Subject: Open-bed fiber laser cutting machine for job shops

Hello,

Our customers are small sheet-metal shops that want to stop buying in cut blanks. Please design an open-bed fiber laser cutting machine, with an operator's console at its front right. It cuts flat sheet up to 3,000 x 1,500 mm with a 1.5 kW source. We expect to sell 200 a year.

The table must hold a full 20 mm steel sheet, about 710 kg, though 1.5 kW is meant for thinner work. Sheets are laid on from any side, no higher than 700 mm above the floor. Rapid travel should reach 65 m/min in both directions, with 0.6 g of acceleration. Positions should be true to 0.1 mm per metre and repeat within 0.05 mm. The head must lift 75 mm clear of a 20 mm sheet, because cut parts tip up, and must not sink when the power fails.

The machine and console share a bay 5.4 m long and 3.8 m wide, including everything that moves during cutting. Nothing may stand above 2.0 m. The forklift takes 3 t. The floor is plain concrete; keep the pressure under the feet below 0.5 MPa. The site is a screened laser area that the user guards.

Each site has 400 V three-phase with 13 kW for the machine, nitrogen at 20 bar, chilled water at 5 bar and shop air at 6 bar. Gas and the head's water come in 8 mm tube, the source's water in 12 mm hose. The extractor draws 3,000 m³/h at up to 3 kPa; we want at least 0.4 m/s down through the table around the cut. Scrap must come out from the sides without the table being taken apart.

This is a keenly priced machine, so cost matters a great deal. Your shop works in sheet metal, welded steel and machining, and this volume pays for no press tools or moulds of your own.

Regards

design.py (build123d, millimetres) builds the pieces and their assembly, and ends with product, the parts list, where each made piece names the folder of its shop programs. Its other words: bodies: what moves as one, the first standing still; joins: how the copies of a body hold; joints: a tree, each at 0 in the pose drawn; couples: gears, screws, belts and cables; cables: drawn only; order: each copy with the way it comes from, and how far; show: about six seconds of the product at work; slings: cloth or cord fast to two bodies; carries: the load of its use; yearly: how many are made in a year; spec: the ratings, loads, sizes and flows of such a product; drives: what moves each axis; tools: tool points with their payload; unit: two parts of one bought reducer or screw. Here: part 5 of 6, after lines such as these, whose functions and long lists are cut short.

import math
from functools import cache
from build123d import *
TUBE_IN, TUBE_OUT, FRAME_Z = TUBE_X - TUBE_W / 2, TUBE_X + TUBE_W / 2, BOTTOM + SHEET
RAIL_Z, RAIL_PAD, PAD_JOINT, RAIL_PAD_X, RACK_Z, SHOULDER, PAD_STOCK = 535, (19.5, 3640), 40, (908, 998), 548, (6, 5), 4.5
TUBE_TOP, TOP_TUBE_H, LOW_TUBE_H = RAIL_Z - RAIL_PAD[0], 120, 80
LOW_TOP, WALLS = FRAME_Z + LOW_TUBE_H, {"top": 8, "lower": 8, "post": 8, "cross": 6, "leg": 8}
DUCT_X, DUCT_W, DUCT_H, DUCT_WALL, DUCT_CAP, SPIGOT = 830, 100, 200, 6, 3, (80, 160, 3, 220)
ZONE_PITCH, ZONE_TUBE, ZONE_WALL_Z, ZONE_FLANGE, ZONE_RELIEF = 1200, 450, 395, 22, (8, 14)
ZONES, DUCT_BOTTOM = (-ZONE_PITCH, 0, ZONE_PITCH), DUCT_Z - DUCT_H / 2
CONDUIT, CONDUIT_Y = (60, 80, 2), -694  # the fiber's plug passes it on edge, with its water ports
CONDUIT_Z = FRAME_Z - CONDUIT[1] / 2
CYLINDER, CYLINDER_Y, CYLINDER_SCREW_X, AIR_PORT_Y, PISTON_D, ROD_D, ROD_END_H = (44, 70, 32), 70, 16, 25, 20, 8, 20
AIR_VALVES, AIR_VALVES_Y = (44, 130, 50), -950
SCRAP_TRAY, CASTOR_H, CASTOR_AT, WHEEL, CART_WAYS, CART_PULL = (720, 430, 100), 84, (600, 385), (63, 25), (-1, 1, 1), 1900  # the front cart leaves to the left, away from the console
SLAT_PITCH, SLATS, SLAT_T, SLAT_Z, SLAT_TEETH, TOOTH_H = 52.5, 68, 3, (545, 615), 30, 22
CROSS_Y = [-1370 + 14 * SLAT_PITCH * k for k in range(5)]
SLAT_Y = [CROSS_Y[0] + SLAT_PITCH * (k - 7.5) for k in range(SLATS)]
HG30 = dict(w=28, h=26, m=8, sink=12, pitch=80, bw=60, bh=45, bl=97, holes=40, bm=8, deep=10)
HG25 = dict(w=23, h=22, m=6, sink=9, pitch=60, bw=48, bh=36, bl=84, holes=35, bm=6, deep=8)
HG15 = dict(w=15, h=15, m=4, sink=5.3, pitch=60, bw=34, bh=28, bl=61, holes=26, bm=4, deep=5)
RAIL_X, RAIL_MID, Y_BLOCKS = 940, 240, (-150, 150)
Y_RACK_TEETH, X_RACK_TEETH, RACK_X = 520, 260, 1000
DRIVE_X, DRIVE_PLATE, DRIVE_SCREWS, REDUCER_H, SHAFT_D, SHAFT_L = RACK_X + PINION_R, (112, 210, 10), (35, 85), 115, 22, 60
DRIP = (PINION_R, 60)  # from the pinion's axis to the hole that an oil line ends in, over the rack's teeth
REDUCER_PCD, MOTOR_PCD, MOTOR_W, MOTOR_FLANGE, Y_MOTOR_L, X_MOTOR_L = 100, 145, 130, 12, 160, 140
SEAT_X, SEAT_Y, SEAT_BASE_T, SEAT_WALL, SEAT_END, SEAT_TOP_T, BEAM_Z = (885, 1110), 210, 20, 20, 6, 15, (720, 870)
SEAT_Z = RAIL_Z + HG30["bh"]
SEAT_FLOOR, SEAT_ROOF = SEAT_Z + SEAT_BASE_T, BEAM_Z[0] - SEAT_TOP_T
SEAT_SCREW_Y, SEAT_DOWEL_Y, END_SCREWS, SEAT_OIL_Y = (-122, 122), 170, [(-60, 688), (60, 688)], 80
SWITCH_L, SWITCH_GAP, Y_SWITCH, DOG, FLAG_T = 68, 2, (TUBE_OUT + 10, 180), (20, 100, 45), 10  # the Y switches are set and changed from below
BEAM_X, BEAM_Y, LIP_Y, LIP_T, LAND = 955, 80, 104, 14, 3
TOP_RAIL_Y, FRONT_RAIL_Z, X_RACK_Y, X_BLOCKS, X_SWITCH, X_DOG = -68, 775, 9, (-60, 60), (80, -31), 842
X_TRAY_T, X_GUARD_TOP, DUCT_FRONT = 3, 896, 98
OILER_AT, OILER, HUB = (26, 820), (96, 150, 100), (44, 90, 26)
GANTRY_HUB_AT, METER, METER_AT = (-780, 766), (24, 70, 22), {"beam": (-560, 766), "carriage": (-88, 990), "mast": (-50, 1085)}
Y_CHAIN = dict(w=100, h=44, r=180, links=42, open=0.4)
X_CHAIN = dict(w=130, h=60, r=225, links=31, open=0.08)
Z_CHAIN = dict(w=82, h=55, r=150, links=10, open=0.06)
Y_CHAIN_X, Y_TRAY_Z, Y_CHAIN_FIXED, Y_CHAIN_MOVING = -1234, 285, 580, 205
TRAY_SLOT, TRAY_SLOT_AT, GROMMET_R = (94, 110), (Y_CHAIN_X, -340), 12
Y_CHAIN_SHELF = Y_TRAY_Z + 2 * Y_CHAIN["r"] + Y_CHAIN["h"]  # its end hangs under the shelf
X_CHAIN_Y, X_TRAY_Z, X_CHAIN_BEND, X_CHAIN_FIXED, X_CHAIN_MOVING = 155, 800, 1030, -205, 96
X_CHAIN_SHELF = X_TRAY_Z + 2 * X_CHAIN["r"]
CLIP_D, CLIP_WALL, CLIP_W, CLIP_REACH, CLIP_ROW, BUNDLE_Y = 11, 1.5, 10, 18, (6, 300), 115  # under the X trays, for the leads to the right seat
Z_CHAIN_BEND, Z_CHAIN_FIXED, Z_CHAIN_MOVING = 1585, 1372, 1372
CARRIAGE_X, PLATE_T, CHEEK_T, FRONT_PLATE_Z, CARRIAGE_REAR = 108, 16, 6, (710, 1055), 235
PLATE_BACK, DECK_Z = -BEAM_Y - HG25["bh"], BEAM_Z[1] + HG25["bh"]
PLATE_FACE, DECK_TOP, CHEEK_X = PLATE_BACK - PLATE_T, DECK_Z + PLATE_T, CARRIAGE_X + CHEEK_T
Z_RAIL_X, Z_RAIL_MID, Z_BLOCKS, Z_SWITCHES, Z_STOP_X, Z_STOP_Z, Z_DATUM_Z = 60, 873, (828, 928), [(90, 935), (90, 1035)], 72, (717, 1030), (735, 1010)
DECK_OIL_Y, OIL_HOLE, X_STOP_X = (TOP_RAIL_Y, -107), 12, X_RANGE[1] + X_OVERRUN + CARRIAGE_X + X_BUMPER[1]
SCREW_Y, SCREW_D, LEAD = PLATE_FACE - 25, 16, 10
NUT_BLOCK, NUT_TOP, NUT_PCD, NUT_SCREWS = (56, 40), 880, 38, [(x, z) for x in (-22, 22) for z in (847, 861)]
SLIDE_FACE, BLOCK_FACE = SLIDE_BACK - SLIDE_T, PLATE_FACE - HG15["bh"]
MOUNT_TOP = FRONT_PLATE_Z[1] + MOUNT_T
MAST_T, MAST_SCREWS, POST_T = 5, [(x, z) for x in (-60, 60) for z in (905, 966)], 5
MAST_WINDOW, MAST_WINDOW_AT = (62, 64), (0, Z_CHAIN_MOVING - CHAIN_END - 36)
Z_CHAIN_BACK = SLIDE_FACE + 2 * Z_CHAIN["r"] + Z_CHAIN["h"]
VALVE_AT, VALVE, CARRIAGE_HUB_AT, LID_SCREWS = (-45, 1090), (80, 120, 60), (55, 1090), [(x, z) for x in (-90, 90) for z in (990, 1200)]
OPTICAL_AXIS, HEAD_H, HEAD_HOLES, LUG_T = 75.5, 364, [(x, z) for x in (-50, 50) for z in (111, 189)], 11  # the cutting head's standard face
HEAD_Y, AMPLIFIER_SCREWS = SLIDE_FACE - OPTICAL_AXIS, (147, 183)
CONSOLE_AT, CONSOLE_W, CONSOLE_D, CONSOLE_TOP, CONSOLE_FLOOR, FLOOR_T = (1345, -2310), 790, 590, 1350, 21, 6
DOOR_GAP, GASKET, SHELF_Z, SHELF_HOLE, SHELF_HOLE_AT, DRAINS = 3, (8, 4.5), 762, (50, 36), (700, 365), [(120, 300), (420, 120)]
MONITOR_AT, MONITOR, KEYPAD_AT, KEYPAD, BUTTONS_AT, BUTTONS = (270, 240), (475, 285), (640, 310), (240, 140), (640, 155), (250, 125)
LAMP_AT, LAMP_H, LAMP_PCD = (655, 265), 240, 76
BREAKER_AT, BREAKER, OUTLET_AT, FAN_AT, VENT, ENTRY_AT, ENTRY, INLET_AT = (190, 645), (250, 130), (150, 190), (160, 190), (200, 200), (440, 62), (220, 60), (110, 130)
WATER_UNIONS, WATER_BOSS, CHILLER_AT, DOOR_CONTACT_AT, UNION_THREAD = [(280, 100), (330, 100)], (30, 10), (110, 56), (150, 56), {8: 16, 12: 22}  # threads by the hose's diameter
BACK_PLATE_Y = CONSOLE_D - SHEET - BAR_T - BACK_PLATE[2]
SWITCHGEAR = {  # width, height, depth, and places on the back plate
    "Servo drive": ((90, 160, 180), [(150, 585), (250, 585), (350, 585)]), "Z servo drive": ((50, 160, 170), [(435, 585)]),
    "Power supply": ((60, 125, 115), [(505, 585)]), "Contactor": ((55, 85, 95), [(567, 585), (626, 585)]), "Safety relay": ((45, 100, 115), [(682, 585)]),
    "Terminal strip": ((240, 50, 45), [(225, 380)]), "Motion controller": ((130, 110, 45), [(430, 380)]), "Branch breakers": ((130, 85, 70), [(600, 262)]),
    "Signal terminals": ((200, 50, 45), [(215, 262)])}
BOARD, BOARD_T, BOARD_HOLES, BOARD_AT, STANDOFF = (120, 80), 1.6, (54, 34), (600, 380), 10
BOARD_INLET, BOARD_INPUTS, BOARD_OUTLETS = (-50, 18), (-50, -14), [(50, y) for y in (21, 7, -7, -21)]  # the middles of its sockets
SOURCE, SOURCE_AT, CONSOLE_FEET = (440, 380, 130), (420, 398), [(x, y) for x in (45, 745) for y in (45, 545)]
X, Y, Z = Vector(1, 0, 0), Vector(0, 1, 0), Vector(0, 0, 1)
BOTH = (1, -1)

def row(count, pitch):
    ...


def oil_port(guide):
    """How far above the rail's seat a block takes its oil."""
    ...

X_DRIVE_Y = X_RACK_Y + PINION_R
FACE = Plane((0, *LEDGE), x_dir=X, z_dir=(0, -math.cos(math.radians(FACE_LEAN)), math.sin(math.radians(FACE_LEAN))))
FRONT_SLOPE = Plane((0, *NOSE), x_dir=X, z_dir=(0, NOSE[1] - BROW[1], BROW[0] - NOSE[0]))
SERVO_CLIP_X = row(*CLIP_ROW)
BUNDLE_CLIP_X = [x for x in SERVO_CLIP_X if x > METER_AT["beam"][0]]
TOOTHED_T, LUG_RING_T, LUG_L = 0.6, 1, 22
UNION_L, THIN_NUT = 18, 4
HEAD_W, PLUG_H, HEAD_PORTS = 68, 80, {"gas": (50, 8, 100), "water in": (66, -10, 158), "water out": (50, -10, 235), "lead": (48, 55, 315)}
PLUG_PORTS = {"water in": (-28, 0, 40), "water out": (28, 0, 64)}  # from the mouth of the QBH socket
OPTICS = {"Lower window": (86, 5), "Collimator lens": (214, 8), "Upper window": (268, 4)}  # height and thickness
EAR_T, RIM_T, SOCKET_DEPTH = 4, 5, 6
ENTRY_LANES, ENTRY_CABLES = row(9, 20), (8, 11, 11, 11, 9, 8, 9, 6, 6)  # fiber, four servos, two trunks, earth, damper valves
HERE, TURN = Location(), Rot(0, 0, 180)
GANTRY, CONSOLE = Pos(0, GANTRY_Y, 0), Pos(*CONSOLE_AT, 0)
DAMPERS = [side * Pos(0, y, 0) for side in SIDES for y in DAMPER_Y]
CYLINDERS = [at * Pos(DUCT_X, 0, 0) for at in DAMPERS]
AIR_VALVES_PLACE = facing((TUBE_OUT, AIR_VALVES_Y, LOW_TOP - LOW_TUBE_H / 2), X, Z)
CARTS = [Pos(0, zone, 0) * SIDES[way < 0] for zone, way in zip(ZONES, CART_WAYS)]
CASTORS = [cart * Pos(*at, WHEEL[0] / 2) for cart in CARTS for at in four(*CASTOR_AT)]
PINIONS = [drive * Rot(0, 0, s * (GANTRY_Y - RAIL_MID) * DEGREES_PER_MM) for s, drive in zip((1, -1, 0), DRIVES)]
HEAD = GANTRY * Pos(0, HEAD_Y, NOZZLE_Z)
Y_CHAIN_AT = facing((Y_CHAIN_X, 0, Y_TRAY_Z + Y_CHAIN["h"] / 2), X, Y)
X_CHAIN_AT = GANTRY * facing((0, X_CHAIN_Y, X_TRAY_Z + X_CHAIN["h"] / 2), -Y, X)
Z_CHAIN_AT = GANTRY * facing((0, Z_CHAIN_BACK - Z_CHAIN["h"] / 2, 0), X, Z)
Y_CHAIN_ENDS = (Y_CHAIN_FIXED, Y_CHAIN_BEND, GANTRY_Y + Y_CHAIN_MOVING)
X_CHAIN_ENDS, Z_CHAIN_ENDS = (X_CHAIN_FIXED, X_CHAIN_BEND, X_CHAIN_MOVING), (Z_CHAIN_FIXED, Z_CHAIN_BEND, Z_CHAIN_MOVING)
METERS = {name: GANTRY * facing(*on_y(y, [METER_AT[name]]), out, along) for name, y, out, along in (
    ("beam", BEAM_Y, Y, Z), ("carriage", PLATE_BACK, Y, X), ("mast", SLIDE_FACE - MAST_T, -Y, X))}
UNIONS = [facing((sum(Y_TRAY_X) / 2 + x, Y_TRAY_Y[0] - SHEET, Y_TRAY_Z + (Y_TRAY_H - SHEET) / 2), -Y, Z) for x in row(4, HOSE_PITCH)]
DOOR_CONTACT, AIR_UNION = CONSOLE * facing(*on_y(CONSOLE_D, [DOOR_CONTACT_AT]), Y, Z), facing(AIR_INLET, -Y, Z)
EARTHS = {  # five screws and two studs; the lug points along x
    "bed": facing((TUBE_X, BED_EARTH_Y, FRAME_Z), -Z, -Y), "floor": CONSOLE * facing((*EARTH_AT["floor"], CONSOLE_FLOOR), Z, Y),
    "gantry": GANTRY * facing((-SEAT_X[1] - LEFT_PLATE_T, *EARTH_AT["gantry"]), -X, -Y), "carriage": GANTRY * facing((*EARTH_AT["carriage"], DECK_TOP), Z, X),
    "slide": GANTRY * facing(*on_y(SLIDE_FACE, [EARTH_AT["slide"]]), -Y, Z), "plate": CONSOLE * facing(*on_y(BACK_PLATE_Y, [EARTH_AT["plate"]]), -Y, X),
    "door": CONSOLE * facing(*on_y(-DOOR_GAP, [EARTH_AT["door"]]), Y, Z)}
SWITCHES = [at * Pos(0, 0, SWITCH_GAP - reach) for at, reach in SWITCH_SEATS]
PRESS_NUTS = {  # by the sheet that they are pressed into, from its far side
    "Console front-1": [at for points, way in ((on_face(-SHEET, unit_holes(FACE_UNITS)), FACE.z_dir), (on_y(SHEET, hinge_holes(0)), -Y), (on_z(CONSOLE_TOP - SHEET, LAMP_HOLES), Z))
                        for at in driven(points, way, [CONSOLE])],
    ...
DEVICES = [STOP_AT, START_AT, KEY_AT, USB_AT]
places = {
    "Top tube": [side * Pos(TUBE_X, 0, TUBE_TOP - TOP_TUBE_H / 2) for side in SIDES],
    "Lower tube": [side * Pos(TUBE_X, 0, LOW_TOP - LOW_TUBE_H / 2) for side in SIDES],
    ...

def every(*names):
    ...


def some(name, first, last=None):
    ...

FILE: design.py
def pairs(a, b, how):
    """Joins the copies of a, in order and in equal shares, to those of b."""
    a, b = (every(n) if isinstance(n, str) else n for n in (a, b))
    return [[copy, b[k * len(b) // len(a)], how] for k, copy in enumerate(a)]


def across(a, b, how):
    a, b = (every(n) if isinstance(n, str) else n for n in (a, b))
    return [[p, q, how] for p in a for q in b]


def press_nuts(sheet):
    before = sum(len(PRESS_NUTS[name]) for name in list(PRESS_NUTS)[:list(PRESS_NUTS).index(sheet)])
    return some("Press nut", before + 1, before + len(PRESS_NUTS[sheet]))


bodies = {
    "bed": [],
    "gantry": [*every("Y block", "Seat base", "Seat inner wall", "Seat outer wall", "Seat end wall", "Seat top", "Seat dowel", "Pinion guard", "Guard screw",
        "Y block screw", "Seat screw", "Beam", "Beam screw", "Beam dowel", "X rail", "X rail screw", "X rack", "X rack screw", "X rack dowel", "X stop", "X stop block", "X stop screw", "X dog screw",
        "Y servo", "Right end plate", "Left end plate", "Box pillar", "Plate grommet", "End plate screw", "Right frame screw", "Left frame screw", "Frame nut", "Oiler",
        "Oiler screw", "Sensor box screw", "Box skin", "Box side", "Box screw", "X chain tray", "Cable tray", "Cable duct", "X tray screw", "Duct screw", "Y chain",
        "Cable clip", "Clip screw with thread lock", "Y chain screw", "X chain tray screw", "Front Y bellows", "Rear Y bellows", "Y bellows screw"), *some("Tray nut", 3, 4), *press_nuts("Cable tray-1"),
        "Earth washer-3", "Earth lug-3", "Earth screw-3", *some("Drive plate", 1, 2), *some("Reducer housing", 1, 2), *some("Reducer screw", 1, 8),
        *some("Servo screw", 1, 8), *some("Drive washer", 1, 8), *some("Drive screw", 1, 8), *some("Limit switch", 1, 4), *some("Switch nut", 1, 4), "Sensor box-1",
        "Oil distributor-1", *some("Distributor screw", 1, 2)],
    "door": [*every("Door stud", "Door", "Door gasket", "Hinge door leaf", "Door screw", "Lock case", "Lock screw"), *press_nuts("Door-1"), "Earth washer-7", "Earth lug-7",
        "Earth nut-2"],
    "carriage": [*every("X servo", "X block", "Carriage front", "Carriage deck", "Right cheek", "Left cheek", "Z motor mount", "X block screw", "Deck screw",
        "Deck dowel", "Cheek screw", "Z rail", "Z stop", "Z stop screw", "Z rail screw", "Fixed support", "Free support", "Support screw", "Mount screw", "Z servo",
        "Z servo screw", "Chain post", "Chain shelf", "Post screw", "Gas valve block", "Valve screw", "X chain", "X chain screw", "Z chain", "Z chain post screw",
        "Right X bellows", "Left X bellows", "Ear screw", "Head cover front", "Right cover side", "Left cover side", "Head cover lid", "Name plate", "Head cover screw",
        "Lid screw"), "Earth washer-4", "Earth lug-4", "Long earth screw-1", "Drive plate-3", "Reducer housing-3", *some("Reducer screw", 9, 12),
        *some("Servo screw", 9, 12), *some("Drive washer", 9, 12), *some("Drive screw", 9, 12), *some("Limit switch", 5, 8), *some("Switch nut", 5, 8), "Sensor box-2",
        *every("X striker", "Striker screw", "Z datum pin"), "Oil distributor-2", *some("Distributor screw", 3, 4)],
    "slide": [*every("Z block", "Z slide", "Nut block", "Chain mast", "Switch flag", "Flag screw", "Mast grommet", "Ball nut", "Ball nut screw", "Z block screw",
        "Nut block screw", "Mast screw", "Z chain screw", "Cutting head", "Lower window", "Collimator lens", "Upper window", "Nozzle", "Fiber plug", "Height amplifier",
        "Amplifier screw", "Head screw"), "Earth washer-5", "Earth lug-5", "Long earth screw-2", "Oil distributor-3", *some("Distributor screw", 5, 6)],
    "lock": [*every("Lock handle", "Lock tongue", "Tongue washer", "Tongue screw")],
    "drawer": [*every("Drawer front", "Drawer tray", "Drawer handle", "Handle screw", "Slide runner", "Runner screw", "Keyboard")],
    "right pinion": ["Reducer output-1", "Y pinion-1", "Pinion set screw-1"],
    "left pinion": ["Reducer output-2", "Y pinion-2", "Pinion set screw-2"],
    "X pinion": [*every("X pinion"), "Reducer output-3", "Pinion set screw-3"],
    "right rotor": ["Reducer input-1", "Y servo rotor-1"],
    "left rotor": ["Reducer input-2", "Y servo rotor-2"],
    "X rotor": [*every("X servo rotor"), "Reducer input-3"],
    "Z screw": [*every("Ball screw", "Fixed bearing", "Free bearing", "Coupling", "Z servo rotor")],
    "focus": [*every("Focus lens")],
    **{f"damper {k}": [f"Damper-{k}", f"Damper rod-{k}", f"Rod screw-{k}"] for k in range(1, len(DAMPERS) + 1)},

    **{f"cart {k}": [f"Scrap tray-{k}", f"Cart handle-{k}", *some("Castor fork", 4 * k - 3, 4 * k)] for k in range(1, len(CARTS) + 1)},
    **{f"wheel {k}": [f"Castor wheel-{k}"] for k in range(1, len(CASTORS) + 1)},
}

# All screws of rails, racks, gantry, carriage and slide, go in with medium threadlocker, which has no join of its own
FRONT_SLATS, SKIRT_SIZES = sum(y < CROSS_Y[2] for y in SLAT_Y), ("Long", "Middle", "Short")
joins = [
    # Bed: MIG fillet welds
    *pairs("Post", "Lower tube", "weld"), *pairs("Post", "Top tube", "weld"), *across(every("Cross tube", "End cross tube"), "Lower tube", "weld"),
    *[j for name in ("Fume duct", "Long rail pad", "Short rail pad", "Switch dog", "Outrigger") for j in pairs(name, "Top tube", "weld")],
    *[j for name in ("Top tube", "Lower tube") for k in (1, 3) for j in pairs(some(f"{name} cap", k, k + 1), name, "weld")],
    *pairs("Duct cap", "Fume duct", "weld"), *pairs("Duct outlet", "Fume duct", "weld"), *pairs("Exhaust spigot", "Duct outlet", "weld"),
    *across(every("Table end tube", "Cross member"), "Fume duct", "weld"),
    *across("Front carrier", ["Table end tube-2", *some("Cross member", 1, 3)], "weld"), *across("Rear carrier", ["Table end tube-1", *some("Cross member", 3, 5)], "weld"),
    *[j for k in (1, 3, 5) for j in across(some("Slag funnel", k, k + 1), some("Cross tube", k, k + 1), "weld")],
    *[j for k in (1, 2, 3) for j in across(some("Slag funnel", 2 * k - 1, 2 * k), some("Zone wall", k, k + 1), "weld")], *across("Zone wall", "Fume duct", "weld"),
    *[[f"Slag funnel-{k}", f"Slag funnel-{k + 1}", "weld"] for k in (1, 3, 5)], *pairs("Tray runner", "Cross tube", "weld"), *across("Cable conduit", "Lower tube", "weld"),
    *pairs("Skirt bracket", "Top tube", "weld"), *pairs("Skirt bracket", "Lower tube", "weld"), *pairs("Buffer post", "Outrigger", "weld"),
    *pairs("Leg", "Lower tube", "weld"), *pairs("Leg plate", "Leg", "weld"), ["Air inlet plate-1", "Lower tube-1", "weld"],
    *across(some("Slat", 1, FRONT_SLATS), "Front carrier", "rests"), *across(some("Slat", FRONT_SLATS + 1, SLATS), "Rear carrier", "rests"),
    *pairs("Castor fork", "Scrap tray", "weld"), *pairs("Cart handle", "Scrap tray", "weld"),
    # Sheet metal: stitch welds, ground flush outside
    *[[f"{s} corner skin-1", f"{s} corner side-1", "weld"] for s in ("Right", "Left")], *[[f"{s} rear corner-1", f"{s} rear skirt-1", "weld"] for s in ("Right", "Left")],
    *pairs("Tray arm", every("Front chain tray", "Rear chain tray"), "weld"), *across(some("Tray arm", 2, 3), "Middle chain tray", "weld"),
    ["Tray end-1", "Front chain tray-1", "weld"], ["Box skin-1", "Box side-1", "weld"], *pairs("Box pillar", "Left end plate", "weld"),
    ["Chain shelf-1", "Chain post-1", "weld"], *across("Head cover front", every("Right cover side", "Left cover side"), "weld"),
    *across(every("Console front", "Console back"), every("Console left side", "Console right side", "Console floor"), "weld"),
    *across(every("Console floor", "Console shelf"), every("Console left side", "Console right side"), "weld"), ["Console shelf-1", "Console back-1", "weld"],
    *pairs("Plate rail", "Console back", "weld"), *pairs("Slide rail", every("Console left side", "Console right side"), "weld"), ["Drawer front-1", "Drawer tray-1", "weld"],
    # Seats: TIG
    *[j for name in ("Seat inner wall", "Seat outer wall", "Seat end wall") for j in pairs(name, "Seat base", "weld")],
    *pairs("Seat end wall", "Seat inner wall", "weld"), *pairs("Seat end wall", "Seat outer wall", "weld"),
    # Panels and trim: acrylic foam tape
    ["Front panel-1", "Front cover-1", "glue"], ["Rear panel-1", "Rear cover-1", "glue"], ["Drawer frame-1", "Console front-1", "glue"], ["Door gasket-1", "Door-1", "glue"],
    *pairs("Name plate", every("Right cover side", "Left cover side"), "glue"),
    *pairs("Front trim", every("Right corner side", "Left corner side"), "glue"), *pairs("Rear trim", every("Right rear skirt", "Left rear skirt"), "glue"),
    *[j for size in SKIRT_SIZES for j in pairs(f"{size} trim", f"{size} skirt", "glue")],
    *pairs("Foot stud", "Foot pad", "glue"),  # threadlocker
    # Press nuts, the door's earth stud, plugs and grommets
    *pairs("Leg plug", "Leg", "press"), *pairs("Buffer nut", every("Right rear skirt", "Right corner side", "Left rear skirt", "Left corner side"), "press"),
    *[j for sheet in PRESS_NUTS for j in across(press_nuts(sheet), [sheet], "press")], ["Door stud-1", "Door-1", "press"],
    ["Tray grommet-1", "Middle chain tray-1", "snap"], ["Plate grommet-1", "Left end plate-1", "snap"], ["Mast grommet-1", "Chain mast-1", "snap"],
    ["Shelf grommet-1", "Console shelf-1", "snap"],
    # Clamp hubs, and the locking ring of the fiber socket; they are drawn shut, without their slits and screws
    *pairs("Reducer input", every("Y servo rotor", "X servo rotor"), "clamp"), ["Coupling-1", "Ball screw-1", "clamp"], ["Coupling-1", "Z servo rotor-1", "clamp"],
    ["Free bearing-1", "Ball screw-1", "press"], ["Fiber plug-1", "Cutting head-1", "clamp"], ["Keyboard-1", "Drawer tray-1", "rests"],
    ["Screen-1", "Panel computer-1", "glue"], *pairs("Beam dowel", "Seat top", "press"), *pairs("Deck dowel", "Carriage deck", "press"),
    *pairs("Y rack dowel", "Long rail pad", "press"), *pairs("X rack dowel", "Beam", "press"), *pairs("Z datum pin", "Carriage front", "press"),
    *pairs("Seat dowel", [f"Seat {wall} wall-{k}" for k in (1, 2) for wall in ("inner", "outer")], "press"),
]


def put(copies, way, travel=60):
    return {"put": copies, "from": list(way), "travel": travel}


def fit(names, way, travel=60):
    """One step for each piece named: all its copies come from the same way."""
    return [put(every(name), way, travel) for name in names.split(", ")]


def seated(copies, travel=60):
    """Steps that bring each copy in along its own axis, as a screw or a panel unit comes."""
    ways = {}
    for copy in copies:
        name, _, k = copy.rpartition("-")
        ways.setdefault(tuple(round(v, 4) + 0.0 for v in Plane(places[name][int(k) - 1]).z_dir), []).append(copy)
    return [put(same, way, travel) for way, same in ways.items()]


def screw(names):
    return [step for name in names.split(", ") for step in seated(every(name))]


def aside(name, steps, way, travel):
    return [{"group": name, "steps": steps}, put([f"@{name}"], way, travel)]


def with_nuts(sheet, way, travel=60):
    """A sheet gets its press nuts on the bench."""
    return aside(f"{sheet} with nuts", [{"put": [sheet]}, *seated(press_nuts(sheet), 15)], way, travel)


def sideways(name, travel=100):
    """The right-hand half of the copies comes from the right, the rest from the left."""
    copies = every(name)
    return [put(copies[:len(copies) // 2], X, travel), put(copies[len(copies) // 2:], -X, travel)]


def earth_steps(k, fastener):
    return [step for copy in (f"Earth washer-{k}", f"Earth lug-{k}", fastener) for step in seated([copy], 25)]


def switch_steps(first, last, travel):
    return [step for name in ("Limit switch", "Switch nut") for step in seated(some(name, first, last), travel)]


def meter_steps(k):
    return [*seated([f"Oil distributor-{k}"], 30), *seated(some("Distributor screw", 2 * k - 1, 2 * k), 25)]


def drive_steps(k, pinion, servo, key_way):
    four_of = lambda name: some(name, 4 * k - 3, 4 * k)
    steps = [{"put": [f"Reducer housing-{k}", f"Reducer output-{k}", f"Reducer input-{k}"]}, put([f"Drive plate-{k}"], -Z, 80), put(four_of("Reducer screw"), -Z),
             put([pinion], -Z), put([f"Pinion set screw-{k}"], key_way, 30), put([servo, servo.replace("-", " rotor-")], Z), put(four_of("Servo screw"), Z, 200)]
    return [*aside(f"drive {k}", steps, Z, 400), put(four_of("Drive washer"), Z, 350), put(four_of("Drive screw"), Z, 350)]


def seat_steps(k):
    steps = [{"put": [f"Seat base-{k}"]}, put([f"Seat inner wall-{k}", f"Seat outer wall-{k}"], Z), put(some("Seat end wall", 2 * k - 1, 2 * k), Z, 120)]
    return aside(f"seat {k}", steps, Z, 100)


def corner_steps(k, side, out):
    """Each corner gets its press nuts, is welded, and goes on from the side."""
    def with_buffer_nuts(sheet, first):
        return {"group": f"{sheet} with nuts", "steps": [{"put": [sheet]}, put(some("Buffer nut", first, first + 1), -Z, 15)]}

    skin, wall, rear_skirt = f"{side} corner skin-1", f"{side} corner side-1", f"{side} rear skirt-1"
    front = [{"put": [skin]}, *seated(press_nuts(skin), 15), with_buffer_nuts(wall, 4 * k - 1), put([f"@{wall} with nuts"], out, 80), put([f"Front trim-{k}"], out)]
    rear = [*with_buffer_nuts(rear_skirt, 4 * k - 3)["steps"], put([f"{side} rear corner-1"], Y), put([f"Rear trim-{k}"], out)]
    return [*aside(f"{side} front corner", front, out, 320), *aside(f"{side} rear corner", rear, out, 320)]


def damper_steps(first, out):
    """The three dampers of a side come down between duct and carrier; their cylinders come in under the duct, from outside."""
    return [{"put": some("Damper", first, first + 2), "path": [list(out * -75), [0, 0, 300]]},
            *[{"put": [f"Damper cylinder-{k}", f"Damper rod-{k}"], "path": [[0, 0, -70], list(out * 300)]} for k in range(first, first + 3)]]


def cart_steps(k):
    forks = some("Castor fork", 4 * k - 3, 4 * k)
    castors = [put([fork, fork.replace("fork", "wheel")], -Z) for fork in forks]
    return aside(f"cart {k}", [{"put": [f"Scrap tray-{k}"]}, *castors, put([f"Cart handle-{k}"], X * CART_WAYS[k - 1])], X * CART_WAYS[k - 1], 2100)


order = [
    # Weld the bed
    {"put": every("Lower tube")}, *fit("Cross tube, End cross tube", Z, 100), *fit("Tray runner, Cable conduit, Leg, Leg plate", -Z), *fit("Post, Top tube", Z),
    *[put(some("Top tube cap", k, k + 1) + some("Lower tube cap", k, k + 1), way) for k, way in ((1, Y), (3, -Y))],
    *sideways("Skirt bracket"), *sideways("Outrigger"), *fit("Air inlet plate", X),
    *fit("Buffer post, Long rail pad, Short rail pad, Switch dog", Z), *[put(every("Slag funnel")[k::2], Z, 350) for k in (0, 1)],
    *fit("Zone wall, Fume duct, Table end tube, Cross member, Front carrier, Rear carrier", Z, 350),
    *fit("Duct cap", -Y), *fit("Duct outlet, Exhaust spigot", Y), *earth_steps(1, "Earth screw-1"),
    *damper_steps(1, X), *damper_steps(4, -X), *screw("Damper bush, Bush screw, Cylinder screw, Rod screw"), *fit("Air valves", X), *screw("Air valve screw"), put(["Hose union-5"], -Y), put(["Union nut-5"], Y), *fit("Slat", Z, 100),
    {"put": every("Foot lock nut"), "path": [[0, 0, 45], [120, 0, 0]]}, *fit("Foot stud, Foot nut, Foot pad", -Z, 130),
    *[{"put": every("Leg plug")[k::2], "path": [[s * 70, 0, 0], [0, 0, -250]]} for k, s in enumerate(BOTH)],
    # Y axis
    *fit("Y rail", Z), *screw("Y rail screw"), *fit("Y rack", Z), *screw("Y rack screw, Y rack dowel"), put(some("Y block", 2, 3), Y, 1200), put(["Y block-1", "Y block-4"], -Y, 2300),
    *screw("Y bumper"), *seat_steps(1), *seat_steps(2), *seated(every("Y block screw"), 170),
    put(some("Limit switch", 1, 4), -Z, 45), *[{"put": some("Switch nut", k, k + 1), "path": [[0, 0, -45], [x, 0, 0]]} for k, x in ((1, 250), (3, -250))], *fit("Seat top", Z), *screw("Seat dowel, Seat screw"),
    # Beam and carriage
    *fit("Beam", Z), *seated(every("Beam dowel"), 180), *seated(every("Beam screw"), 180), *seated(every("X rail")), *screw("X rail screw"), *fit("X rack", Z), *screw("X rack screw, X rack dowel, X dog screw"),
    put(["X block-1", "X block-3"], X, 900), put(["X block-2", "X block-4"], -X, 900), *fit("X stop block", Z), *screw("X stop screw, X stop"),
    *aside("deck", [{"put": ["Carriage deck-1"]}, *fit("X striker", -Z), *screw("Striker screw")], Z, 60), *seated(some("X block screw", 1, 8)), *fit("Carriage front", -Y), *seated(some("X block screw", 9, 16)), *screw("Deck dowel, Deck screw"),
    *meter_steps(2), *fit("Right cheek", X), *fit("Left cheek", -X), *screw("Cheek screw"), *switch_steps(5, 6, 60), *switch_steps(7, 8, 70), *earth_steps(4, "Long earth screw-1"),
    *[step for k, (pinion, servo) in enumerate(zip(every("Y pinion", "X pinion"), every("Y servo", "X servo"))) for step in drive_steps(k + 1, pinion, servo, Plane(PINIONS[k]).x_dir)],
    *sideways("Pinion guard", 120), *seated(every("Guard screw"), 20),
    *aside("post", [{"put": ["Chain post-1"]}, *fit("Chain shelf", -Y), put(["Gas valve block-1", "Sensor box-2"], -Y), *screw("Valve screw")], Y, 200),
    {"put": every("Post screw"), "path": [[0, 0, 85], [0, -25, 0], [350, 0, 0]]},
    # Z axis and head
    *screw("Z datum pin"), *fit("Z rail", -Y), *screw("Z rail screw"), put(["Z block-2", "Z block-4"], Z, 160), put(["Z block-1", "Z block-3"], -Z, 130), *screw("Z stop, Z stop screw"),
    *aside("screw", [{"put": ["Ball screw-1", "Ball nut-1"]}, *fit("Nut block", -Z, 150), *screw("Ball nut screw"), put(["Fixed support-1", "Fixed bearing-1"], Z, 80),
                     put(["Free support-1", "Free bearing-1"], -Z), *fit("Coupling", Z)], -Y, 100),
    *screw("Support screw"), *fit("Z motor mount", Z), *screw("Mount screw"), put(["Z servo-1", "Z servo rotor-1"], Z), *seated(every("Z servo screw"), 160),
    *aside("slide", [{"put": ["Z slide-1"]}, *fit("Switch flag", Y), *screw("Flag screw"), *earth_steps(5, "Long earth screw-2")], -Y, 60),
    *screw("Z block screw, Nut block screw"), *fit("Chain mast, Mast grommet", -Y), *screw("Mast screw"), *meter_steps(3),
    *aside("head", [{"put": every("Cutting head", "Focus lens", *OPTICS)}, *fit("Nozzle", -Z)], -Y, 100), *seated(every("Head screw"), 130),
    *fit("Height amplifier", -X), *screw("Amplifier screw"), *fit("Fiber plug", Z),
    # Covers of the bed
    *fit("Front cover", -Y, 250), *fit("Rear cover", Y, 550), *screw("Cover screw"), put(["Front panel-1"], FRONT_SLOPE.z_dir), *fit("Rear panel", Z),
    *corner_steps(1, "Right", X), *corner_steps(2, "Left", -X),
    *screw("Under screw"), *[step for size in SKIRT_SIZES for kind in ("skirt", "trim") for step in sideways(f"{size} {kind}")], *fit("Joint strap", Z, 150), *screw("Strap screw, Skirt screw"),
    *aside("tray", [{"put": every("Tray arm")}, *fit("Front chain tray, Middle chain tray, Rear chain tray", Z, 80), *fit("Tray end", -Y),
                    *fit("Tray grommet", Z), put(some("Hose union", 1, 4), -Y), put(some("Union nut", 1, 4), Y)], -X, 150), *screw("Tray arm screw"),
    *fit("Front side border, Rear side border, Front border, Rear border", Z, 25), *screw("Border screw"), *fit("Buffer", Z), *screw("Buffer screw, Buffer rubber"),
    *fit("Front Y bellows, Rear Y bellows", Z, 160), *seated(every("Y bellows screw", "Front trough screw"), 20), *fit("Trough nut", -Y, 20), *screw("Rear trough screw"),  # with the pleats pushed back
    # Trays, chains, bellows and covers of the gantry
    *fit("Right end plate", X), *aside("end plate", [{"put": ["Left end plate-1"]}, *fit("Box pillar, Plate grommet", -X), *earth_steps(3, "Earth screw-3")], -X, 60),
    *screw("End plate screw"), put(["Sensor box-1"], Y), *screw("Sensor box screw"), *meter_steps(1),
    *fit("X chain tray", Y, 200), *with_nuts("Cable tray-1", Y, 200), *screw("X tray screw"), *fit("Cable duct", Z, 120), *screw("Duct screw"),
    *fit("Cable clip", -Z, 25), *screw("Clip screw with thread lock"),
    *[{"put": [f"{axis} chain-1"], "in_place": "threaded"} for axis in "YXZ"],  # each is unrolled into its place, and filled through its lids
    {"put": every("Y chain tray screw"), "path": [[0, 0, 70], [-200, 0, 0]]},
    *seated(every("Y chain screw", "X chain tray screw", "X chain screw", "Z chain post screw", "Z chain screw"), 25), *fit("Tray nut", -Z, 25),
    *with_nuts("Tray lid-1", Z), *screw("Tray lid screw"),
    *fit("Right X bellows, Left X bellows", Z, 230), put(["Frame nut-1", "Frame nut-4"], -Y), put(some("Frame nut", 2, 3) + some("Frame nut", 5, 6), Z),
    *seated(every("Ear screw", "Right frame screw", "Left frame screw"), 25),
    *fit("Oiler", -X, 30), *seated(every("Oiler screw"), 25), *aside("box", [{"put": ["Box skin-1"]}, *fit("Box side", -X)], -X, 200), *screw("Box screw"),
    *aside("head cover", [{"put": ["Head cover front-1"]}, *fit("Right cover side", X), *fit("Left cover side", -X), *sideways("Name plate")], -Y, 600),
    *screw("Head cover screw"), *fit("Head cover lid", Y, 90), *screw("Lid screw"),
    *[step for k in (1, 2, 3) for step in cart_steps(k)],
    # Console
    *aside("console", [
        {"put": ["Console floor-1"]}, *with_nuts("Console back-1", Z), *fit("Plate rail", -Y), *with_nuts("Console left side-1", -X), *with_nuts("Console right side-1", X),
        *fit("Chiller socket, Door contact socket", Y), *fit("Socket nut", -Y), *aside("shelf", [{"put": ["Console shelf-1"]}, *fit("Shelf grommet", Z)], -Y, 620),
        put(["Slide rail-1"], X), put(["Slide rail-2"], -X), *with_nuts("Console front-1", Z - Y, 200), *screw("Console foot"), *fit("Drawer frame", -Y),
        *[{"put": [f"Earth {part}-2"], "path": [[0, 0, 70], [0, -150, 0]]} for part in ("washer", "lug", "screw")],
        put(["Slide channel-1", "Slide runner-1"], X, 30), put(["Slide channel-2", "Slide runner-2"], -X, 30), *screw("Slide screw"),
        *aside("drawer", [{"put": ["Drawer tray-1"]}, *fit("Drawer front, Drawer handle", -Y), *screw("Handle screw"), *fit("Keyboard", Z)], -Y, 350),
        *[{"put": some("Runner screw", k, k + 1), "path": [[x, 0, 0], [0, 0, 250], list(FACE.z_dir * 400)]} for k, x in ((1, 150), (3, -400))],  # through the monitor's opening
        {"put": ["Laser source-1"], "path": [[0, -40, 0], [0, 0, 62], [0, -600, 0]]}, *screw("Source screw, Source union"),
        *aside("back plate", [{"put": ["Back plate-1"]}, put(every(*SWITCHGEAR), -Y), *screw("Switchgear screw"), *fit("Board spacer, Interface board", -Y), *screw("Board screw"),
                              *screw("Earth stud"), *earth_steps(6, "Earth nut-1")], -Y, 620),
        *screw("Back plate screw"), *seated(every("Panel computer", "Screen"), 80), *seated(every("Height controller", "Key mat"), 80),
        *aside("buttons", [{"put": ["Button plate-1"]}, *seated(every("Stop button", "Start button", "Key switch", "USB port")), *fit("Button nut", -FACE.z_dir)], FACE.z_dir, 60),
        *screw("Panel screw, Button plate screw"), *seated(every("Breaker box", "Breaker lever"), 90), *seated(every("Filter fan", "Outlet filter", "Cable entry", "Mains inlet", "Signal lamp"), 90), *screw("Side screw, Lamp screw"),
        {"group": "door", "steps": [{"put": ["Door-1"]}, *seated(press_nuts("Door-1"), 15), *fit("Door stud", -Y, 15), *fit("Door gasket", Y, 15), *earth_steps(7, "Earth nut-2"),
                                    put(["Lock case-1", "Lock handle-1"], -Y), *screw("Lock screw"), *fit("Lock tongue, Tongue washer", Y, 30), *screw("Tongue screw"),
                                    put(every("Hinge door leaf", "Hinge fixed leaf"), -Y), *screw("Door screw")]},
        {"put": ["@door"], "path": [[12, 0, 0], [0, -80, 0]]}, *screw("Hinge screw")], Z, 100),
]


# ---- Cables and hoses

def leg(body, frame, *corners):
    """Corners of a cable's way, given in a frame; a fourth number is the bend's radius."""
    return [(body, (frame * Pos(*c[:3])).position, *c[3:]) for c in corners]


def through_chain(chain, ends, frame, bodies, lane, lift=0):
    fixed, bend, moving = ends
    r = chain["r"] - lift
    return leg(bodies[0], frame, (fixed, lift, lane), (bend + r, lift, lane, r), (bend + r, lift + 2 * r, lane, r)) + leg(bodies[1], frame, (moving + 10, lift + 2 * r, lane))


def cable(d, finish, *legs, bend=None):
    """Rounds each corner to the radius given, else to four diameters, as far as its straights allow."""
    points = [c for part in legs for c in part]
    ways = [(b[1] - a[1]).normalized() for a, b in zip(points, points[1:])]
    turns = [0, *(math.radians(a.get_angle(b)) for a, b in zip(ways, ways[1:])), 0]
    corners = [k for k, turn in enumerate(turns) if turn > 0.05 or k in (0, len(ways))]
    wanted = {k: (points[k][2:] or [bend or 4 * d])[0] * math.tan(turns[k] / 2) for k in corners}
    reach = dict(wanted)
    for a, b in zip(corners, corners[1:]):
        share = (points[b][1] - points[a][1]).length / max(wanted[a] + wanted[b], 1)
        reach.update({k: min(reach[k], share * wanted[k]) for k in (a, b)})
    way = []
    for k, (body, at, *_) in enumerate(points):
        before, after = ways[max(k - 1, 0)], ways[min(k, len(ways) - 1)]
        if k not in corners and any((at - points[c][1]).length < reach[c] for c in corners):
            continue
        for spot, along in ((at - before * reach.get(k, 0), before), (at + after * reach.get(k, 0), after)):
            if not way or (spot - Vector(way[-1][1])).length > 2:
                way.append([body, [round(v, 1) for v in spot], [round(v, 3) for v in along]])
    return {"d": d, "finish": finish, "through": way}


def out_of_console(k, start=()):
    """From a unit down the console's left side, and out through a lane of its cable entry."""
    y, z = ENTRY_AT[0] + ENTRY_LANES[k], ENTRY_AT[1]
    return leg("bed", CONSOLE, *start, *([(130, y, 200), (130, y, z)] if start else [(SOURCE_AT[0] - SOURCE[0] / 2, y, z)]), (-100, y, z))


def under_bed(k):
    """Up from the floor beside the bed, through the conduit and the tray's slot, and over the Y chain."""
    (lane, lift), y, z = Y_LANES[k], CONDUIT_Y + row(4, 13)[k % 4], CONDUIT_Z + row(4, 16)[(k + 2) // 3]
    x, slot = Y_CHAIN_X + lane, TRAY_SLOT_AT[1]
    return (leg("bed", HERE, (FLOOR_LANES[k], y - 260, FLOOR), (FLOOR_LANES[k], y, z), (x, y, z), (x, slot - 165, z), (x, slot + 45, Y_TRAY_Z + Y_CHAIN["h"] / 2 + lift))
            + through_chain(Y_CHAIN, Y_CHAIN_ENDS, Y_CHAIN_AT, ("bed", "gantry"), lane, lift))


def over_floor(k, start):
    """Out of the console, and rearward along the floor under the skirt, outside the frame."""
    y = CONSOLE_AT[1] + ENTRY_AT[0] + ENTRY_LANES[k]
    return out_of_console(k, start) + leg("bed", HERE, (FLOOR_LANES[k], y, ENTRY_AT[1]), (FLOOR_LANES[k], y + 200, FLOOR))


def up_the_box(lane, lift, y, z, rise=None):
    """Out of the Y chain, up inside the white box and through the window of the left end plate."""
    x, rise = Y_CHAIN_X + lane, rise or (80 if lift > 0 else 100)
    return leg("gantry", GANTRY, (x, rise, Y_CHAIN_SHELF - Y_CHAIN["h"] / 2 - lift), (x, rise, z), (-SEAT_X[1] - 15, y, z))


def to_gantry(k, start, y, z):
    return over_floor(k, start) + under_bed(k) + up_the_box(*Y_LANES[k], y, z)


def across_the_box(lane, lift):
    """The fiber's slanted sweep out of the Y chain, behind the oiler, through the end plate's window and down into the duct."""
    return leg("gantry", GANTRY, (Y_CHAIN_X + lane, FIBER_BOX_Y[0], Y_CHAIN_SHELF - Y_CHAIN["h"] / 2 - lift), (-SEAT_X[1], FIBER_BOX_Y[1], FIBER_DUCT_Z),
               (-950, x_lane(2), FIBER_DUCT_Z), (-700, x_lane(2), X_RUN))


def from_unit(name, copy=0, dx=0):
    """Out of the lowest socket of a unit on the back plate."""
    (w, h, d), spots = SWITCHGEAR[name]
    x, z, front = spots[copy][0] + dx, spots[copy][1] - h / 3.5, BACK_PLATE_Y - d
    return [(x, front + SOCKET_DEPTH, z), (x, front - 75, z)]


def from_tray_end(k, y):
    """A hose from its union in the tray's end, through the Y chain's inner layer."""
    lane, start = HOSE_LANES[k], leg("bed", UNIONS[k], (0, 0, -UNION_L), (0, 0, -200))
    start += leg("bed", HERE, (Y_CHAIN_X + lane, CONDUIT_Y, Y_TRAY_Z + Y_CHAIN["h"] / 2 + Y_LAYER))
    return start + through_chain(Y_CHAIN, Y_CHAIN_ENDS, Y_CHAIN_AT, ("bed", "gantry"), lane, Y_LAYER) + up_the_box(lane, Y_LAYER, y, X_RUN)


Y_LAYER, X_LAYER, Z_LAYER, FLOOR, FLOOR_LANES = 8, 14, 12, 7, [1170 - 12 * k for k in range(len(ENTRY_LANES))]
# The fiber lies outermost in the Y chain, and the cables and hoses leave it room to sweep across the white box
Y_LANES, HOSE_LANES = [(-36, Y_LAYER), (-11, -Y_LAYER), (1, -Y_LAYER), (36, -Y_LAYER), (35, Y_LAYER), (-25, Y_LAYER), (-15, Y_LAYER), (12, -Y_LAYER)], (-5, 5, 15, 25)
X_LANES, X_RUN, X_EXIT = row(8, 13), X_TRAY_Z + X_CHAIN["h"] / 2, X_CHAIN_SHELF + X_CHAIN["h"] / 2
Z_ENTRY, Z_EXIT = Z_CHAIN_BACK - Z_CHAIN["h"] / 2, SLIDE_FACE + Z_CHAIN["h"] / 2
PLUG_Y, PLUG_Z, UNDER_TRAY = 0.68 * MOTOR_W, SEAT_FLOOR + DRIVE_PLATE[2] + REDUCER_H + 35, 785
FIBER_R, FIBER_BOX_Y, FIBER_DUCT_Z, FIBER_Z_LANE = 150, (50, 110), 880, -22  # its least bend radius, and its way
X_PLUG_Z, Z_PLUG_Z, HUB_FACE = DECK_TOP + DRIVE_PLATE[2] + REDUCER_H + 35, MOUNT_TOP + 95, CARRIAGE_REAR - POST_T - HUB[2]
VALVE_Y, VALVE_TOP, OILER_SIDE = CARRIAGE_REAR - POST_T - VALVE[2] / 2, VALVE_AT[1] + VALVE[1] / 2, OILER_AT[0] + OILER[0] / 2


def x_lane(k):
    return X_CHAIN_Y + X_LANES[k]


def over_x(k, lift=0):
    return through_chain(X_CHAIN, X_CHAIN_ENDS, X_CHAIN_AT, ("gantry", "carriage"), -X_LANES[k], lift)


def over_z(lane, lift=0):
    return through_chain(Z_CHAIN, Z_CHAIN_ENDS, Z_CHAIN_AT, ("carriage", "slide"), lane, lift)


def through_mast(lane, lift=0):
    z = MAST_WINDOW_AT[1]
    return over_z(lane, lift) + leg("slide", GANTRY, (lane, Z_EXIT + lift, z + 32), (lane, SLIDE_FACE - 45 + lift, z - 38))


def to_head(port, lane, lift=0):
    x, y, z = HEAD_PORTS[port]
    return through_mast(lane, lift) + leg("slide", HEAD, (x, y, HEAD_H + 60), (x, y, z))


def over_plug(port, rise):
    x, y, z = PLUG_PORTS[port]
    return leg("slide", HEAD, (x, y, HEAD_H + z + rise), (x, y, HEAD_H + z))


def through_clips(xs, y, lift=0):
    z = X_TRAY_Z - X_TRAY_T - CLIP_WALL - CLIP_D / 2 + lift
    return [(x, y, z) for x in (xs[0] - 2 * CLIP_W, *xs, xs[-1] + 2 * CLIP_W)]


def in_bundle(k):
    """The two switch leads and three oil lines of the right seat lie in a ring, in clips of their own."""
    r, angle = (CLIP_D - 4) / 2, k * math.tau / 5
    return through_clips(BUNDLE_CLIP_X, BUNDLE_Y + r * math.sin(angle), r * math.cos(angle))


def y_switch_lead(k):
    (x, y, top), z = (GANTRY.inverse() * SWITCHES[k] * Pos(0, 0, SWITCH_L)).position, SEAT_FLOOR + 55
    s = math.copysign(1, x)
    inside = [(s * RAIL_X, -110, z), (s * RAIL_X, 85, z)] if y < 0 else []
    clipped = [*in_bundle(k + 1)[::-1], (METER_AT["beam"][0], 135, GANTRY_HUB_AT[1] - 8)] if s > 0 else []
    return leg("gantry", GANTRY, (x, y, top), (x, y, z), *inside, (s * 975, 98, z), (s * 975, 98, 745), (s * 900, 135, 750), *clipped,
               (GANTRY_HUB_AT[0] + s * 20, 135, GANTRY_HUB_AT[1] - 8), (GANTRY_HUB_AT[0] + s * 20, BEAM_Y + HUB[2], GANTRY_HUB_AT[1] - 8))


def carriage_lead(k, *way):
    return leg("carriage", SWITCHES[k], (0, 0, SWITCH_L), (0, 0, SWITCH_L + 22)) + leg(
        "carriage", GANTRY, *way, (95, 150, 1040), (CARRIAGE_HUB_AT[0] + 12, 165, CARRIAGE_HUB_AT[1] - 25), (CARRIAGE_HUB_AT[0] + 12, HUB_FACE, CARRIAGE_HUB_AT[1] - 25))


def from_meter(name, k):
    """Out of the face of an oil distributor, from one of its seven outlets."""
    body = {"beam": "gantry", "carriage": "carriage", "mast": "slide"}[name]
    u, v = row(2, 18)[k % 2], row(4, 18)[k // 2]
    return leg(body, METERS[name], (u, v, METER[2]), (u, v, METER[2] + 16))


def to_y_oil(k, s, *way):
    """Behind the beam, and down into the seat on side s."""
    y, z = 118 + 5 * (k % 3), UNDER_TRAY + 5
    run = in_bundle(k) if s > 0 else [(METER_AT["beam"][0] - 80, y, z)]
    return from_meter("beam", k)[:1] + leg("gantry", GANTRY, (METER_AT["beam"][0] + row(4, 18)[k // 2], y, METER_AT["beam"][1] + row(2, 18)[k % 2]), *run, (s * 985, y, z),
                                           (s * 985, 97, 740), (s * 985, 97, 670), *[(s * x, v, w) for x, v, w in way])


def to_x_block(k, s, y, z):
    """Down through the deck, to the inner end of a block."""
    return from_meter("carriage", k) + leg("carriage", GANTRY, (-50, TOP_RAIL_Y, 975), (2.2 * s, y, 960), (2.2 * s, y, z), (s * (X_BLOCKS[1] - HG25["bl"] / 2), y, z))


def behind_slide(k, s, *way):
    """Down the mast's front, and through the slide between two blocks."""
    x, y, z = s * Z_RAIL_X, SLIDE_FACE - 20, sum(Z_BLOCKS) / 2
    over = [(-30, y - 20, 1160), (72, y, 1160)] if s > 0 else [(-72, y - 20, 1020)]
    return from_meter("mast", k) + leg("slide", GANTRY, *over, (s * 72, y, z + 60), (x, y, z), (x, PLATE_FACE - oil_port(HG15), z), *way)


def air_line(k, port):
    """From the valve of its zone to one end of a cylinder; those of the left side cross under the funnels' flaps."""
    x, y, z = (CYLINDERS[k] * Pos(0, CYLINDER_Y + port * AIR_PORT_Y, DUCT_BOTTOM - CYLINDER[2] - 10)).position
    lane = row(6, 8)[2 * round(y / ZONE_PITCH + 1) + (port > 0)]
    start, run, level = (TUBE_OUT + AIR_VALVES[2] / 2 + math.copysign(8, x), AIR_VALVES_Y + 2 * lane), DUCT_X + lane, LOW_TOP + (14 if x > 0 else 28)
    crossing = [(run, lane - ZONE_PITCH / 2, level), (-run, lane - ZONE_PITCH / 2, level)] if x < 0 else []
    return leg("bed", HERE, (*start, LOW_TOP - (LOW_TUBE_H - AIR_VALVES[0]) / 2), (*start, level), (run, start[1], level), *crossing, (math.copysign(run, x), y, level), (x, y, z - 30), (x, y, z))


def on_plate(name, copy=0, dx=0):
    """Out of the middle socket of a unit on the back plate."""
    (w, _, d), spots = SWITCHGEAR[name]
    x, z = spots[copy]
    return [(x + dx, BACK_PLATE_Y - d + (SOCKET_DEPTH if abs(dx) < 0.3 * w else 0), z), (x + dx, WIRING_Y, z)]


def on_board(socket):
    return [(BOARD_AT[0] + socket[0], y, BOARD_AT[1] + socket[1]) for y in (BACK_PLATE_Y - STANDOFF - BOARD_T - 8, WIRING_Y)]


def on_source(x):
    return [(x, 250, CONSOLE_FLOOR + SOURCE[2]), (x, 250, 250)]


def wire(d, finish, start, end):
    """Wiring inside the console, from one unit's front to another's."""
    return cable(d, finish, leg("bed", CONSOLE, *start, *end[::-1]))


def under_shelf(x):
    """From above the shelf down through its grommet; the wires lie side by side as their units do."""
    u = SHELF_HOLE_AT[0] + (x - 480) / 20
    return [(x, SHELF_HOLE_AT[1], 930), (u, SHELF_HOLE_AT[1], SHELF_Z + 70), (u, SHELF_HOLE_AT[1], SHELF_Z - 60)]


def behind_face(at, depth):
    return [tuple(FACE.from_local_coords((*at, -d))) for d in (depth, depth + 60)] + under_shelf(at[0])


def off_lug(name, *way):
    """Out of an earth lug's barrel; way: further corners in the lug's frame."""
    body = "bed" if name in ("floor", "plate") else name
    return leg(body, EARTHS[name], (LUG_L, 0, TOOTHED_T + 3), (LUG_L + 28, 0, TOOTHED_T + 3), *way)


WIRING_Y, POWER, SIGNAL, EARTH, OIL = 335, "orange rubber", "grey rubber", "#7fb23a plastic", "clear"
Y_PORT_Z, ALL_DRIVES = RAIL_Z + oil_port(HG30), [*(("Servo drive", k) for k in range(3)), ("Z servo drive", 0)]
BUTTON_BACKS = [behind_face((BUTTONS_AT[0] + u, BUTTONS_AT[1] + v), depth) for (u, v), depth in zip(DEVICES, (38, 38, 38, 28))]

# Supply rails
#   3 x 400 V, 25 A: mains inlet > breaker C32 > terminal strip > branch breakers: C16 to the laser source (9 A),
#     C20 through both contactors in series to the four servo drives (14 A), C6 to the power supply
#   24 V, 10 A, limited by the power supply > panel computer, motion controller, height controller, safety relay, interface board, signal terminals, fan
# Loads and sensors
#   Y servos (5.4 A, 16 A peak), X servo, with encoders: servo drives 1 to 3, one hybrid cable each, through the Y chain and for X the X chain
#   Z servo (2.8 A), encoder and brake: Z servo drive and interface board J3, one hybrid cable through both chains
#   Y limit and home switches, oiler and its level switch: sensor box on the beam, trunk cable to the motion controller
#   Sensor box on the carriage, second trunk cable, signal terminals, and from there:
#     X and Z limit switches to the motion controller's inputs; focus driver in the head to its RS485 port; oxygen set-point to its 0 to 10 V output;
#     gas valves to interface board J4, J5; gap amplifier to the height controller
#   Height controller: commands the Z servo drive while it follows the sheet; the motion controller tells it when, and positions Z at other times
#   Damper valves (3 x 0.1 A): outputs of the motion controller, which opens the zone under the head
#   Chiller's flow alarm: socket in the console's back, in the interlock loop of the laser source
#   Signal lamp: interface board J6. Filter fan: power supply
#   Earth: terminal strip > back plate; > console floor > door; > bed > gantry > carriage > slide. Each servo's cable has its own earth core
#   Stop button, in series with the contact on the laser area's door: both channels of the safety relay. At once it opens the laser's interlock and has the motion controller brake all axes; after 0.3 s
#     it drops safe torque off on all four drives, both contactors and the board's 24 V, so brake and valves close. It watches the contactors' mirror contacts
# The console's wires are drawn from unit to unit, without the ducts that they lie in
cables = [
    cable(11, POWER, to_gantry(1, from_unit("Servo drive", 0), 150, PLUG_Z + 10), leg("gantry", GANTRY, (-DRIVE_X, 150, PLUG_Z), (-DRIVE_X, PLUG_Y, PLUG_Z))),
    cable(11, POWER, to_gantry(2, from_unit("Servo drive", 1), 172, UNDER_TRAY),
          leg("gantry", GANTRY, *through_clips(SERVO_CLIP_X, X_CHAIN_Y), (DRIVE_X, 172, UNDER_TRAY), (DRIVE_X, 130, PLUG_Z), (DRIVE_X, PLUG_Y, PLUG_Z))),
    cable(11, POWER, to_gantry(3, from_unit("Servo drive", 2), x_lane(0), X_RUN), over_x(0),
          leg("carriage", GANTRY, (-60, x_lane(0), X_EXIT), (-60, -95, X_EXIT), (-60, -95, Z_PLUG_Z + 20), (0, -95, X_PLUG_Z), (0, X_DRIVE_Y - PLUG_Y, X_PLUG_Z))),
    cable(9, POWER, to_gantry(4, from_unit("Z servo drive"), x_lane(1), X_RUN), over_x(1),
          leg("carriage", GANTRY, (-20, x_lane(1), X_EXIT), (-20, -65, X_EXIT), (0, -65, Z_PLUG_Z), (0, SCREW_Y + 0.68 * 60, Z_PLUG_Z))),
    cable(8, SIGNAL, to_gantry(5, from_unit("Motion controller"), 160, UNDER_TRAY - 10),
          leg("gantry", GANTRY, (GANTRY_HUB_AT[0], 160, UNDER_TRAY - 10), (GANTRY_HUB_AT[0], BEAM_Y + HUB[2], UNDER_TRAY - 10))),
    cable(9, SIGNAL, to_gantry(6, from_unit("Signal terminals"), x_lane(5), X_RUN + 14), over_x(5),
          leg("carriage", GANTRY, (-10, x_lane(5), X_EXIT), (-10, 155, 1200), (CARRIAGE_HUB_AT[0], 155, CARRIAGE_HUB_AT[1] + 25), (CARRIAGE_HUB_AT[0], HUB_FACE, CARRIAGE_HUB_AT[1] + 25))),
    # Armoured fiber, from the source's left face to the head
    cable(8, "yellow plastic", over_floor(0, ()), under_bed(0), across_the_box(*Y_LANES[0]), over_x(2), leg("carriage", GANTRY, (FIBER_Z_LANE, x_lane(2), X_EXIT)),
          over_z(FIBER_Z_LANE), leg("slide", GANTRY, (FIBER_Z_LANE, Z_EXIT, Z_CHAIN_MOVING - 65), (0, HEAD_Y, Z_CHAIN_MOVING - 165)),
          leg("slide", HEAD, (0, 0, HEAD_H + PLUG_H)), bend=FIBER_R),
    # Oxygen and nitrogen to the valve block, and on to the head, in PA12 tube 8 x 5 for 4 MPa; cooling water through the head and then the fiber plug
    *[cable(8, finish, from_tray_end(k, x_lane(6 + k)), over_x(6 + k), leg("carriage", GANTRY, (VALVE_AT[0] + dx, x_lane(6 + k), X_EXIT), (VALVE_AT[0] + dx, VALVE_Y, VALVE_TOP)))
      for k, (finish, dx) in enumerate((("blue plastic", -25), ("black plastic", 15)))],
    cable(8, "black plastic", leg("carriage", GANTRY, (VALVE_AT[0], VALVE_Y - 20, VALVE_TOP), (VALVE_AT[0], VALVE_Y - 20, 1190), (5, Z_ENTRY - Z_LAYER, 1300)), to_head("gas", 5, Z_LAYER)),
    *[cable(8, "white plastic", from_tray_end(2 + k, x_lane(3 + k)), over_x(3 + k), leg("carriage", GANTRY, (lane, x_lane(3 + k), X_EXIT), (lane, Z_ENTRY + Z_LAYER, Z_CHAIN_FIXED - 30)), end)
      for k, (lane, end) in enumerate(((22, to_head("water in", 22)), (11, through_mast(11) + over_plug("water out", 45))))],
    cable(8, "white plastic", leg("slide", HEAD, HEAD_PORTS["water out"], (*HEAD_PORTS["water out"][:2], HEAD_H + 20), (40, -26, HEAD_H + 110), (0, -26, HEAD_H + 110)), over_plug("water in", 70)),
    # Focus drive and gap amplifier
    cable(6, SIGNAL, leg("carriage", GANTRY, (CARRIAGE_HUB_AT[0] - 15, HUB_FACE + 10, CARRIAGE_HUB_AT[1] + HUB[1] / 2), (CARRIAGE_HUB_AT[0] - 15, HUB_FACE + 10, 1165), (18, Z_ENTRY - Z_LAYER, 1230)),
          to_head("lead", 18, Z_LAYER)),
    cable(4, SIGNAL, leg("slide", HEAD, (-38, 55, 290), (-60, 55, 290), (-60, 0, 250), (-HEAD_W / 2 - 8, 0, 230), (-HEAD_W / 2 - 8, 0, 195))),
    # Switches, valves and oiler
    *[cable(4, SIGNAL, y_switch_lead(k)) for k in range(4)],
    cable(4, SIGNAL, carriage_lead(4, (96, -58, 1000))), cable(4, SIGNAL, carriage_lead(5)), cable(4, SIGNAL, carriage_lead(6, (92, 0, 1005))),
    cable(4, SIGNAL, carriage_lead(7, (-60, -50, 1010), (88, -50, 1010))),
    cable(5, SIGNAL, leg("carriage", GANTRY, (VALVE_AT[0] + VALVE[0] / 2, VALVE_Y + 15, VALVE_AT[1]), (CARRIAGE_HUB_AT[0] - HUB[0] / 2, VALVE_Y + 15, VALVE_AT[1]))),
    cable(4, SIGNAL, leg("gantry", GANTRY, (-1150, OILER_SIDE, 752), (-1150, 135, 752), (GANTRY_HUB_AT[0] - 35, 135, 755), (GANTRY_HUB_AT[0] - 35, BEAM_Y + HUB[2], 755))),
    # Oil: mains to the distributors on beam, carriage and mast; from their metering valves to all twelve blocks, the ball nut, and a drip over each rack
    cable(4, OIL, leg("gantry", GANTRY, (-1170, OILER_SIDE, 790), (-1170, 195, 790), (METER_AT["beam"][0] + 27, 195, 790)), from_meter("beam", 7)[::-1]),
    *[cable(4, OIL, to_y_oil(3 * k, s, (RACK_X, DRIP[1], 655), (RACK_X, DRIP[1], SEAT_Z))) for k, s in enumerate((-1, 1))],
    *[cable(4, OIL, to_y_oil(3 * k + n, s, *[(RAIL_X, y, 640) for y in (SEAT_OIL_Y, -SEAT_OIL_Y)[:n]], (RAIL_X, end * SEAT_OIL_Y, Y_PORT_Z), (RAIL_X, end * (Y_BLOCKS[1] - HG30["bl"] / 2), Y_PORT_Z)))
      for k, s in enumerate((-1, 1)) for n, end in enumerate(BOTH, 1)],
    cable(4, OIL, leg("gantry", GANTRY, (-1140, OILER_SIDE, X_RUN + X_LAYER), (-1140, x_lane(0), X_RUN + X_LAYER)), over_x(0, X_LAYER),
          leg("carriage", GANTRY, (-80, x_lane(0), X_EXIT - X_LAYER), (-80, X_RACK_Y, 1150)), from_meter("carriage", 1)[::-1]),
    cable(4, OIL, from_meter("carriage", 6), leg("carriage", GANTRY, (-80, X_RACK_Y, 965), (-DRIP[1], X_RACK_Y, 950), (-DRIP[1], X_RACK_Y, DECK_Z))),
    *[cable(4, OIL, to_x_block(2 + 2 * n + k, s, y, z), bend=12) for k, s in enumerate(BOTH)
      for n, (y, z) in enumerate(((DECK_OIL_Y[0], BEAM_Z[1] + oil_port(HG25)), (-BEAM_Y - oil_port(HG25), FRONT_RAIL_Z)))],
    cable(4, OIL, from_meter("carriage", 0), leg("carriage", GANTRY, (-90, 60, 1150), (-3, Z_ENTRY - Z_LAYER, 1290)), through_mast(-3, Z_LAYER), from_meter("mast", 7)[::-1]),
    *[cable(4, OIL, behind_slide(2 * n + k, s, (s * Z_RAIL_X, PLATE_FACE - oil_port(HG15), z - end * HG15["bl"] / 2))) for k, s in enumerate((-1, 1)) for n, (z, end) in enumerate(zip(Z_BLOCKS, (-1, 1)))],
    cable(4, OIL, behind_slide(4, -1, (-36, PLATE_FACE - oil_port(HG15), NUT_TOP + 5), (-24, SCREW_Y, NUT_TOP + 5)), bend=12),
    # Dampers
    cable(6, SIGNAL, over_floor(8, from_unit("Motion controller", dx=25)), leg("bed", AIR_VALVES_PLACE, (-200, 0, 35), (-AIR_VALVES[0] / 2, 0, 35))),
    *[cable(6, "blue plastic", air_line(k, port)) for k in range(len(DAMPERS)) for port in BOTH],
    cable(8, "blue plastic", leg("bed", AIR_UNION, (0, 0, -UNION_L), (0, 0, -50)), leg("bed", AIR_VALVES_PLACE, (0, AIR_VALVES[1] / 2 + 35, 30), (0, AIR_VALVES[1] / 2, 30))),  # shop air
    # Console
    wire(14, "black rubber", [(INLET_AT[0], CONSOLE_D - 25, INLET_AT[1]), (INLET_AT[0], 470, INLET_AT[1]), (170, WIRING_Y - 40, 300)], [(70, *BREAKER_AT), (170, *BREAKER_AT)]),
    wire(12, "black rubber", [(70, BREAKER_AT[0] + 60, BREAKER_AT[1]), (130, BREAKER_AT[0] + 60, BREAKER_AT[1])], on_plate("Terminal strip", dx=-80)),
    wire(12, "black rubber", on_plate("Terminal strip", dx=-40), on_plate("Branch breakers", dx=-50)),
    *[wire(9, "black rubber", on_plate("Branch breakers", dx=dx), end) for dx, end in ((-25, on_source(330)), (0, on_plate("Contactor")), (25, on_plate("Power supply")))],
    wire(9, "black rubber", on_plate("Contactor", dx=-10), on_plate("Contactor", 1, -10)), *[wire(8, "black rubber", on_plate("Contactor", 1), on_plate(*drive)) for drive in ALL_DRIVES],
    *[wire(5, SIGNAL, on_plate("Motion controller", dx=20 * n - 50), on_plate(*drive, 15)) for n, drive in enumerate(ALL_DRIVES)],
    *[wire(5, "blue plastic", on_plate("Power supply", dx=10), end) for end in (
        on_plate("Motion controller", dx=30), on_plate("Safety relay"), on_plate("Signal terminals", dx=-50), behind_face(MONITOR_AT, 60), behind_face(KEYPAD_AT, 50), [(CONSOLE_W - 70, *FAN_AT), (CONSOLE_W - 120, *FAN_AT)])],
    *[wire(5, SIGNAL, on_plate("Safety relay"), end) for end in (*BUTTON_BACKS[:3], on_plate("Contactor", 0, 12), on_plate("Contactor", 1, 12), on_board(BOARD_INLET), on_source(520),
                                                                 on_plate("Motion controller", dx=-60), *[on_plate(*drive, -20) for drive in ALL_DRIVES])],
    *[wire(5, SIGNAL, on_board(socket), end) for socket, end in zip((BOARD_INPUTS, *BOARD_OUTLETS), (
        on_plate("Motion controller", dx=50), on_plate("Z servo drive", dx=-10), on_plate("Signal terminals", dx=30), on_plate("Signal terminals", dx=50),
        [(*LAMP_AT, CONSOLE_TOP), (*LAMP_AT, 1200), *under_shelf(LAMP_AT[0])]))],
    wire(8, SIGNAL, on_plate("Signal terminals", dx=-20), on_plate("Motion controller", dx=-40)),
    wire(5, SIGNAL, [(CHILLER_AT[0], CONSOLE_D - UNION_L, CHILLER_AT[1]), (CHILLER_AT[0], 520, CHILLER_AT[1]), (160, 520, 165), (160, 250, 250)], on_source(260)),
    wire(5, SIGNAL, [(DOOR_CONTACT_AT[0], CONSOLE_D - UNION_L, DOOR_CONTACT_AT[1]), (DOOR_CONTACT_AT[0], 500, DOOR_CONTACT_AT[1]), (DOOR_CONTACT_AT[0], 500, 165), (DOOR_CONTACT_AT[0], 250, 250)],
         on_plate("Safety relay")),
    wire(5, SIGNAL, behind_face((MONITOR_AT[0] + 80, MONITOR_AT[1]), 60), on_plate("Motion controller")),
    *[wire(5, SIGNAL, behind_face((KEYPAD_AT[0] + dx, KEYPAD_AT[1]), 50), end) for dx, end in (
        (-60, on_plate("Signal terminals", dx=10)), (40, on_plate("Z servo drive", dx=5)), (80, on_plate("Motion controller", dx=20)))],
    wire(5, SIGNAL, on_plate("Motion controller", dx=-20), on_source(450)),
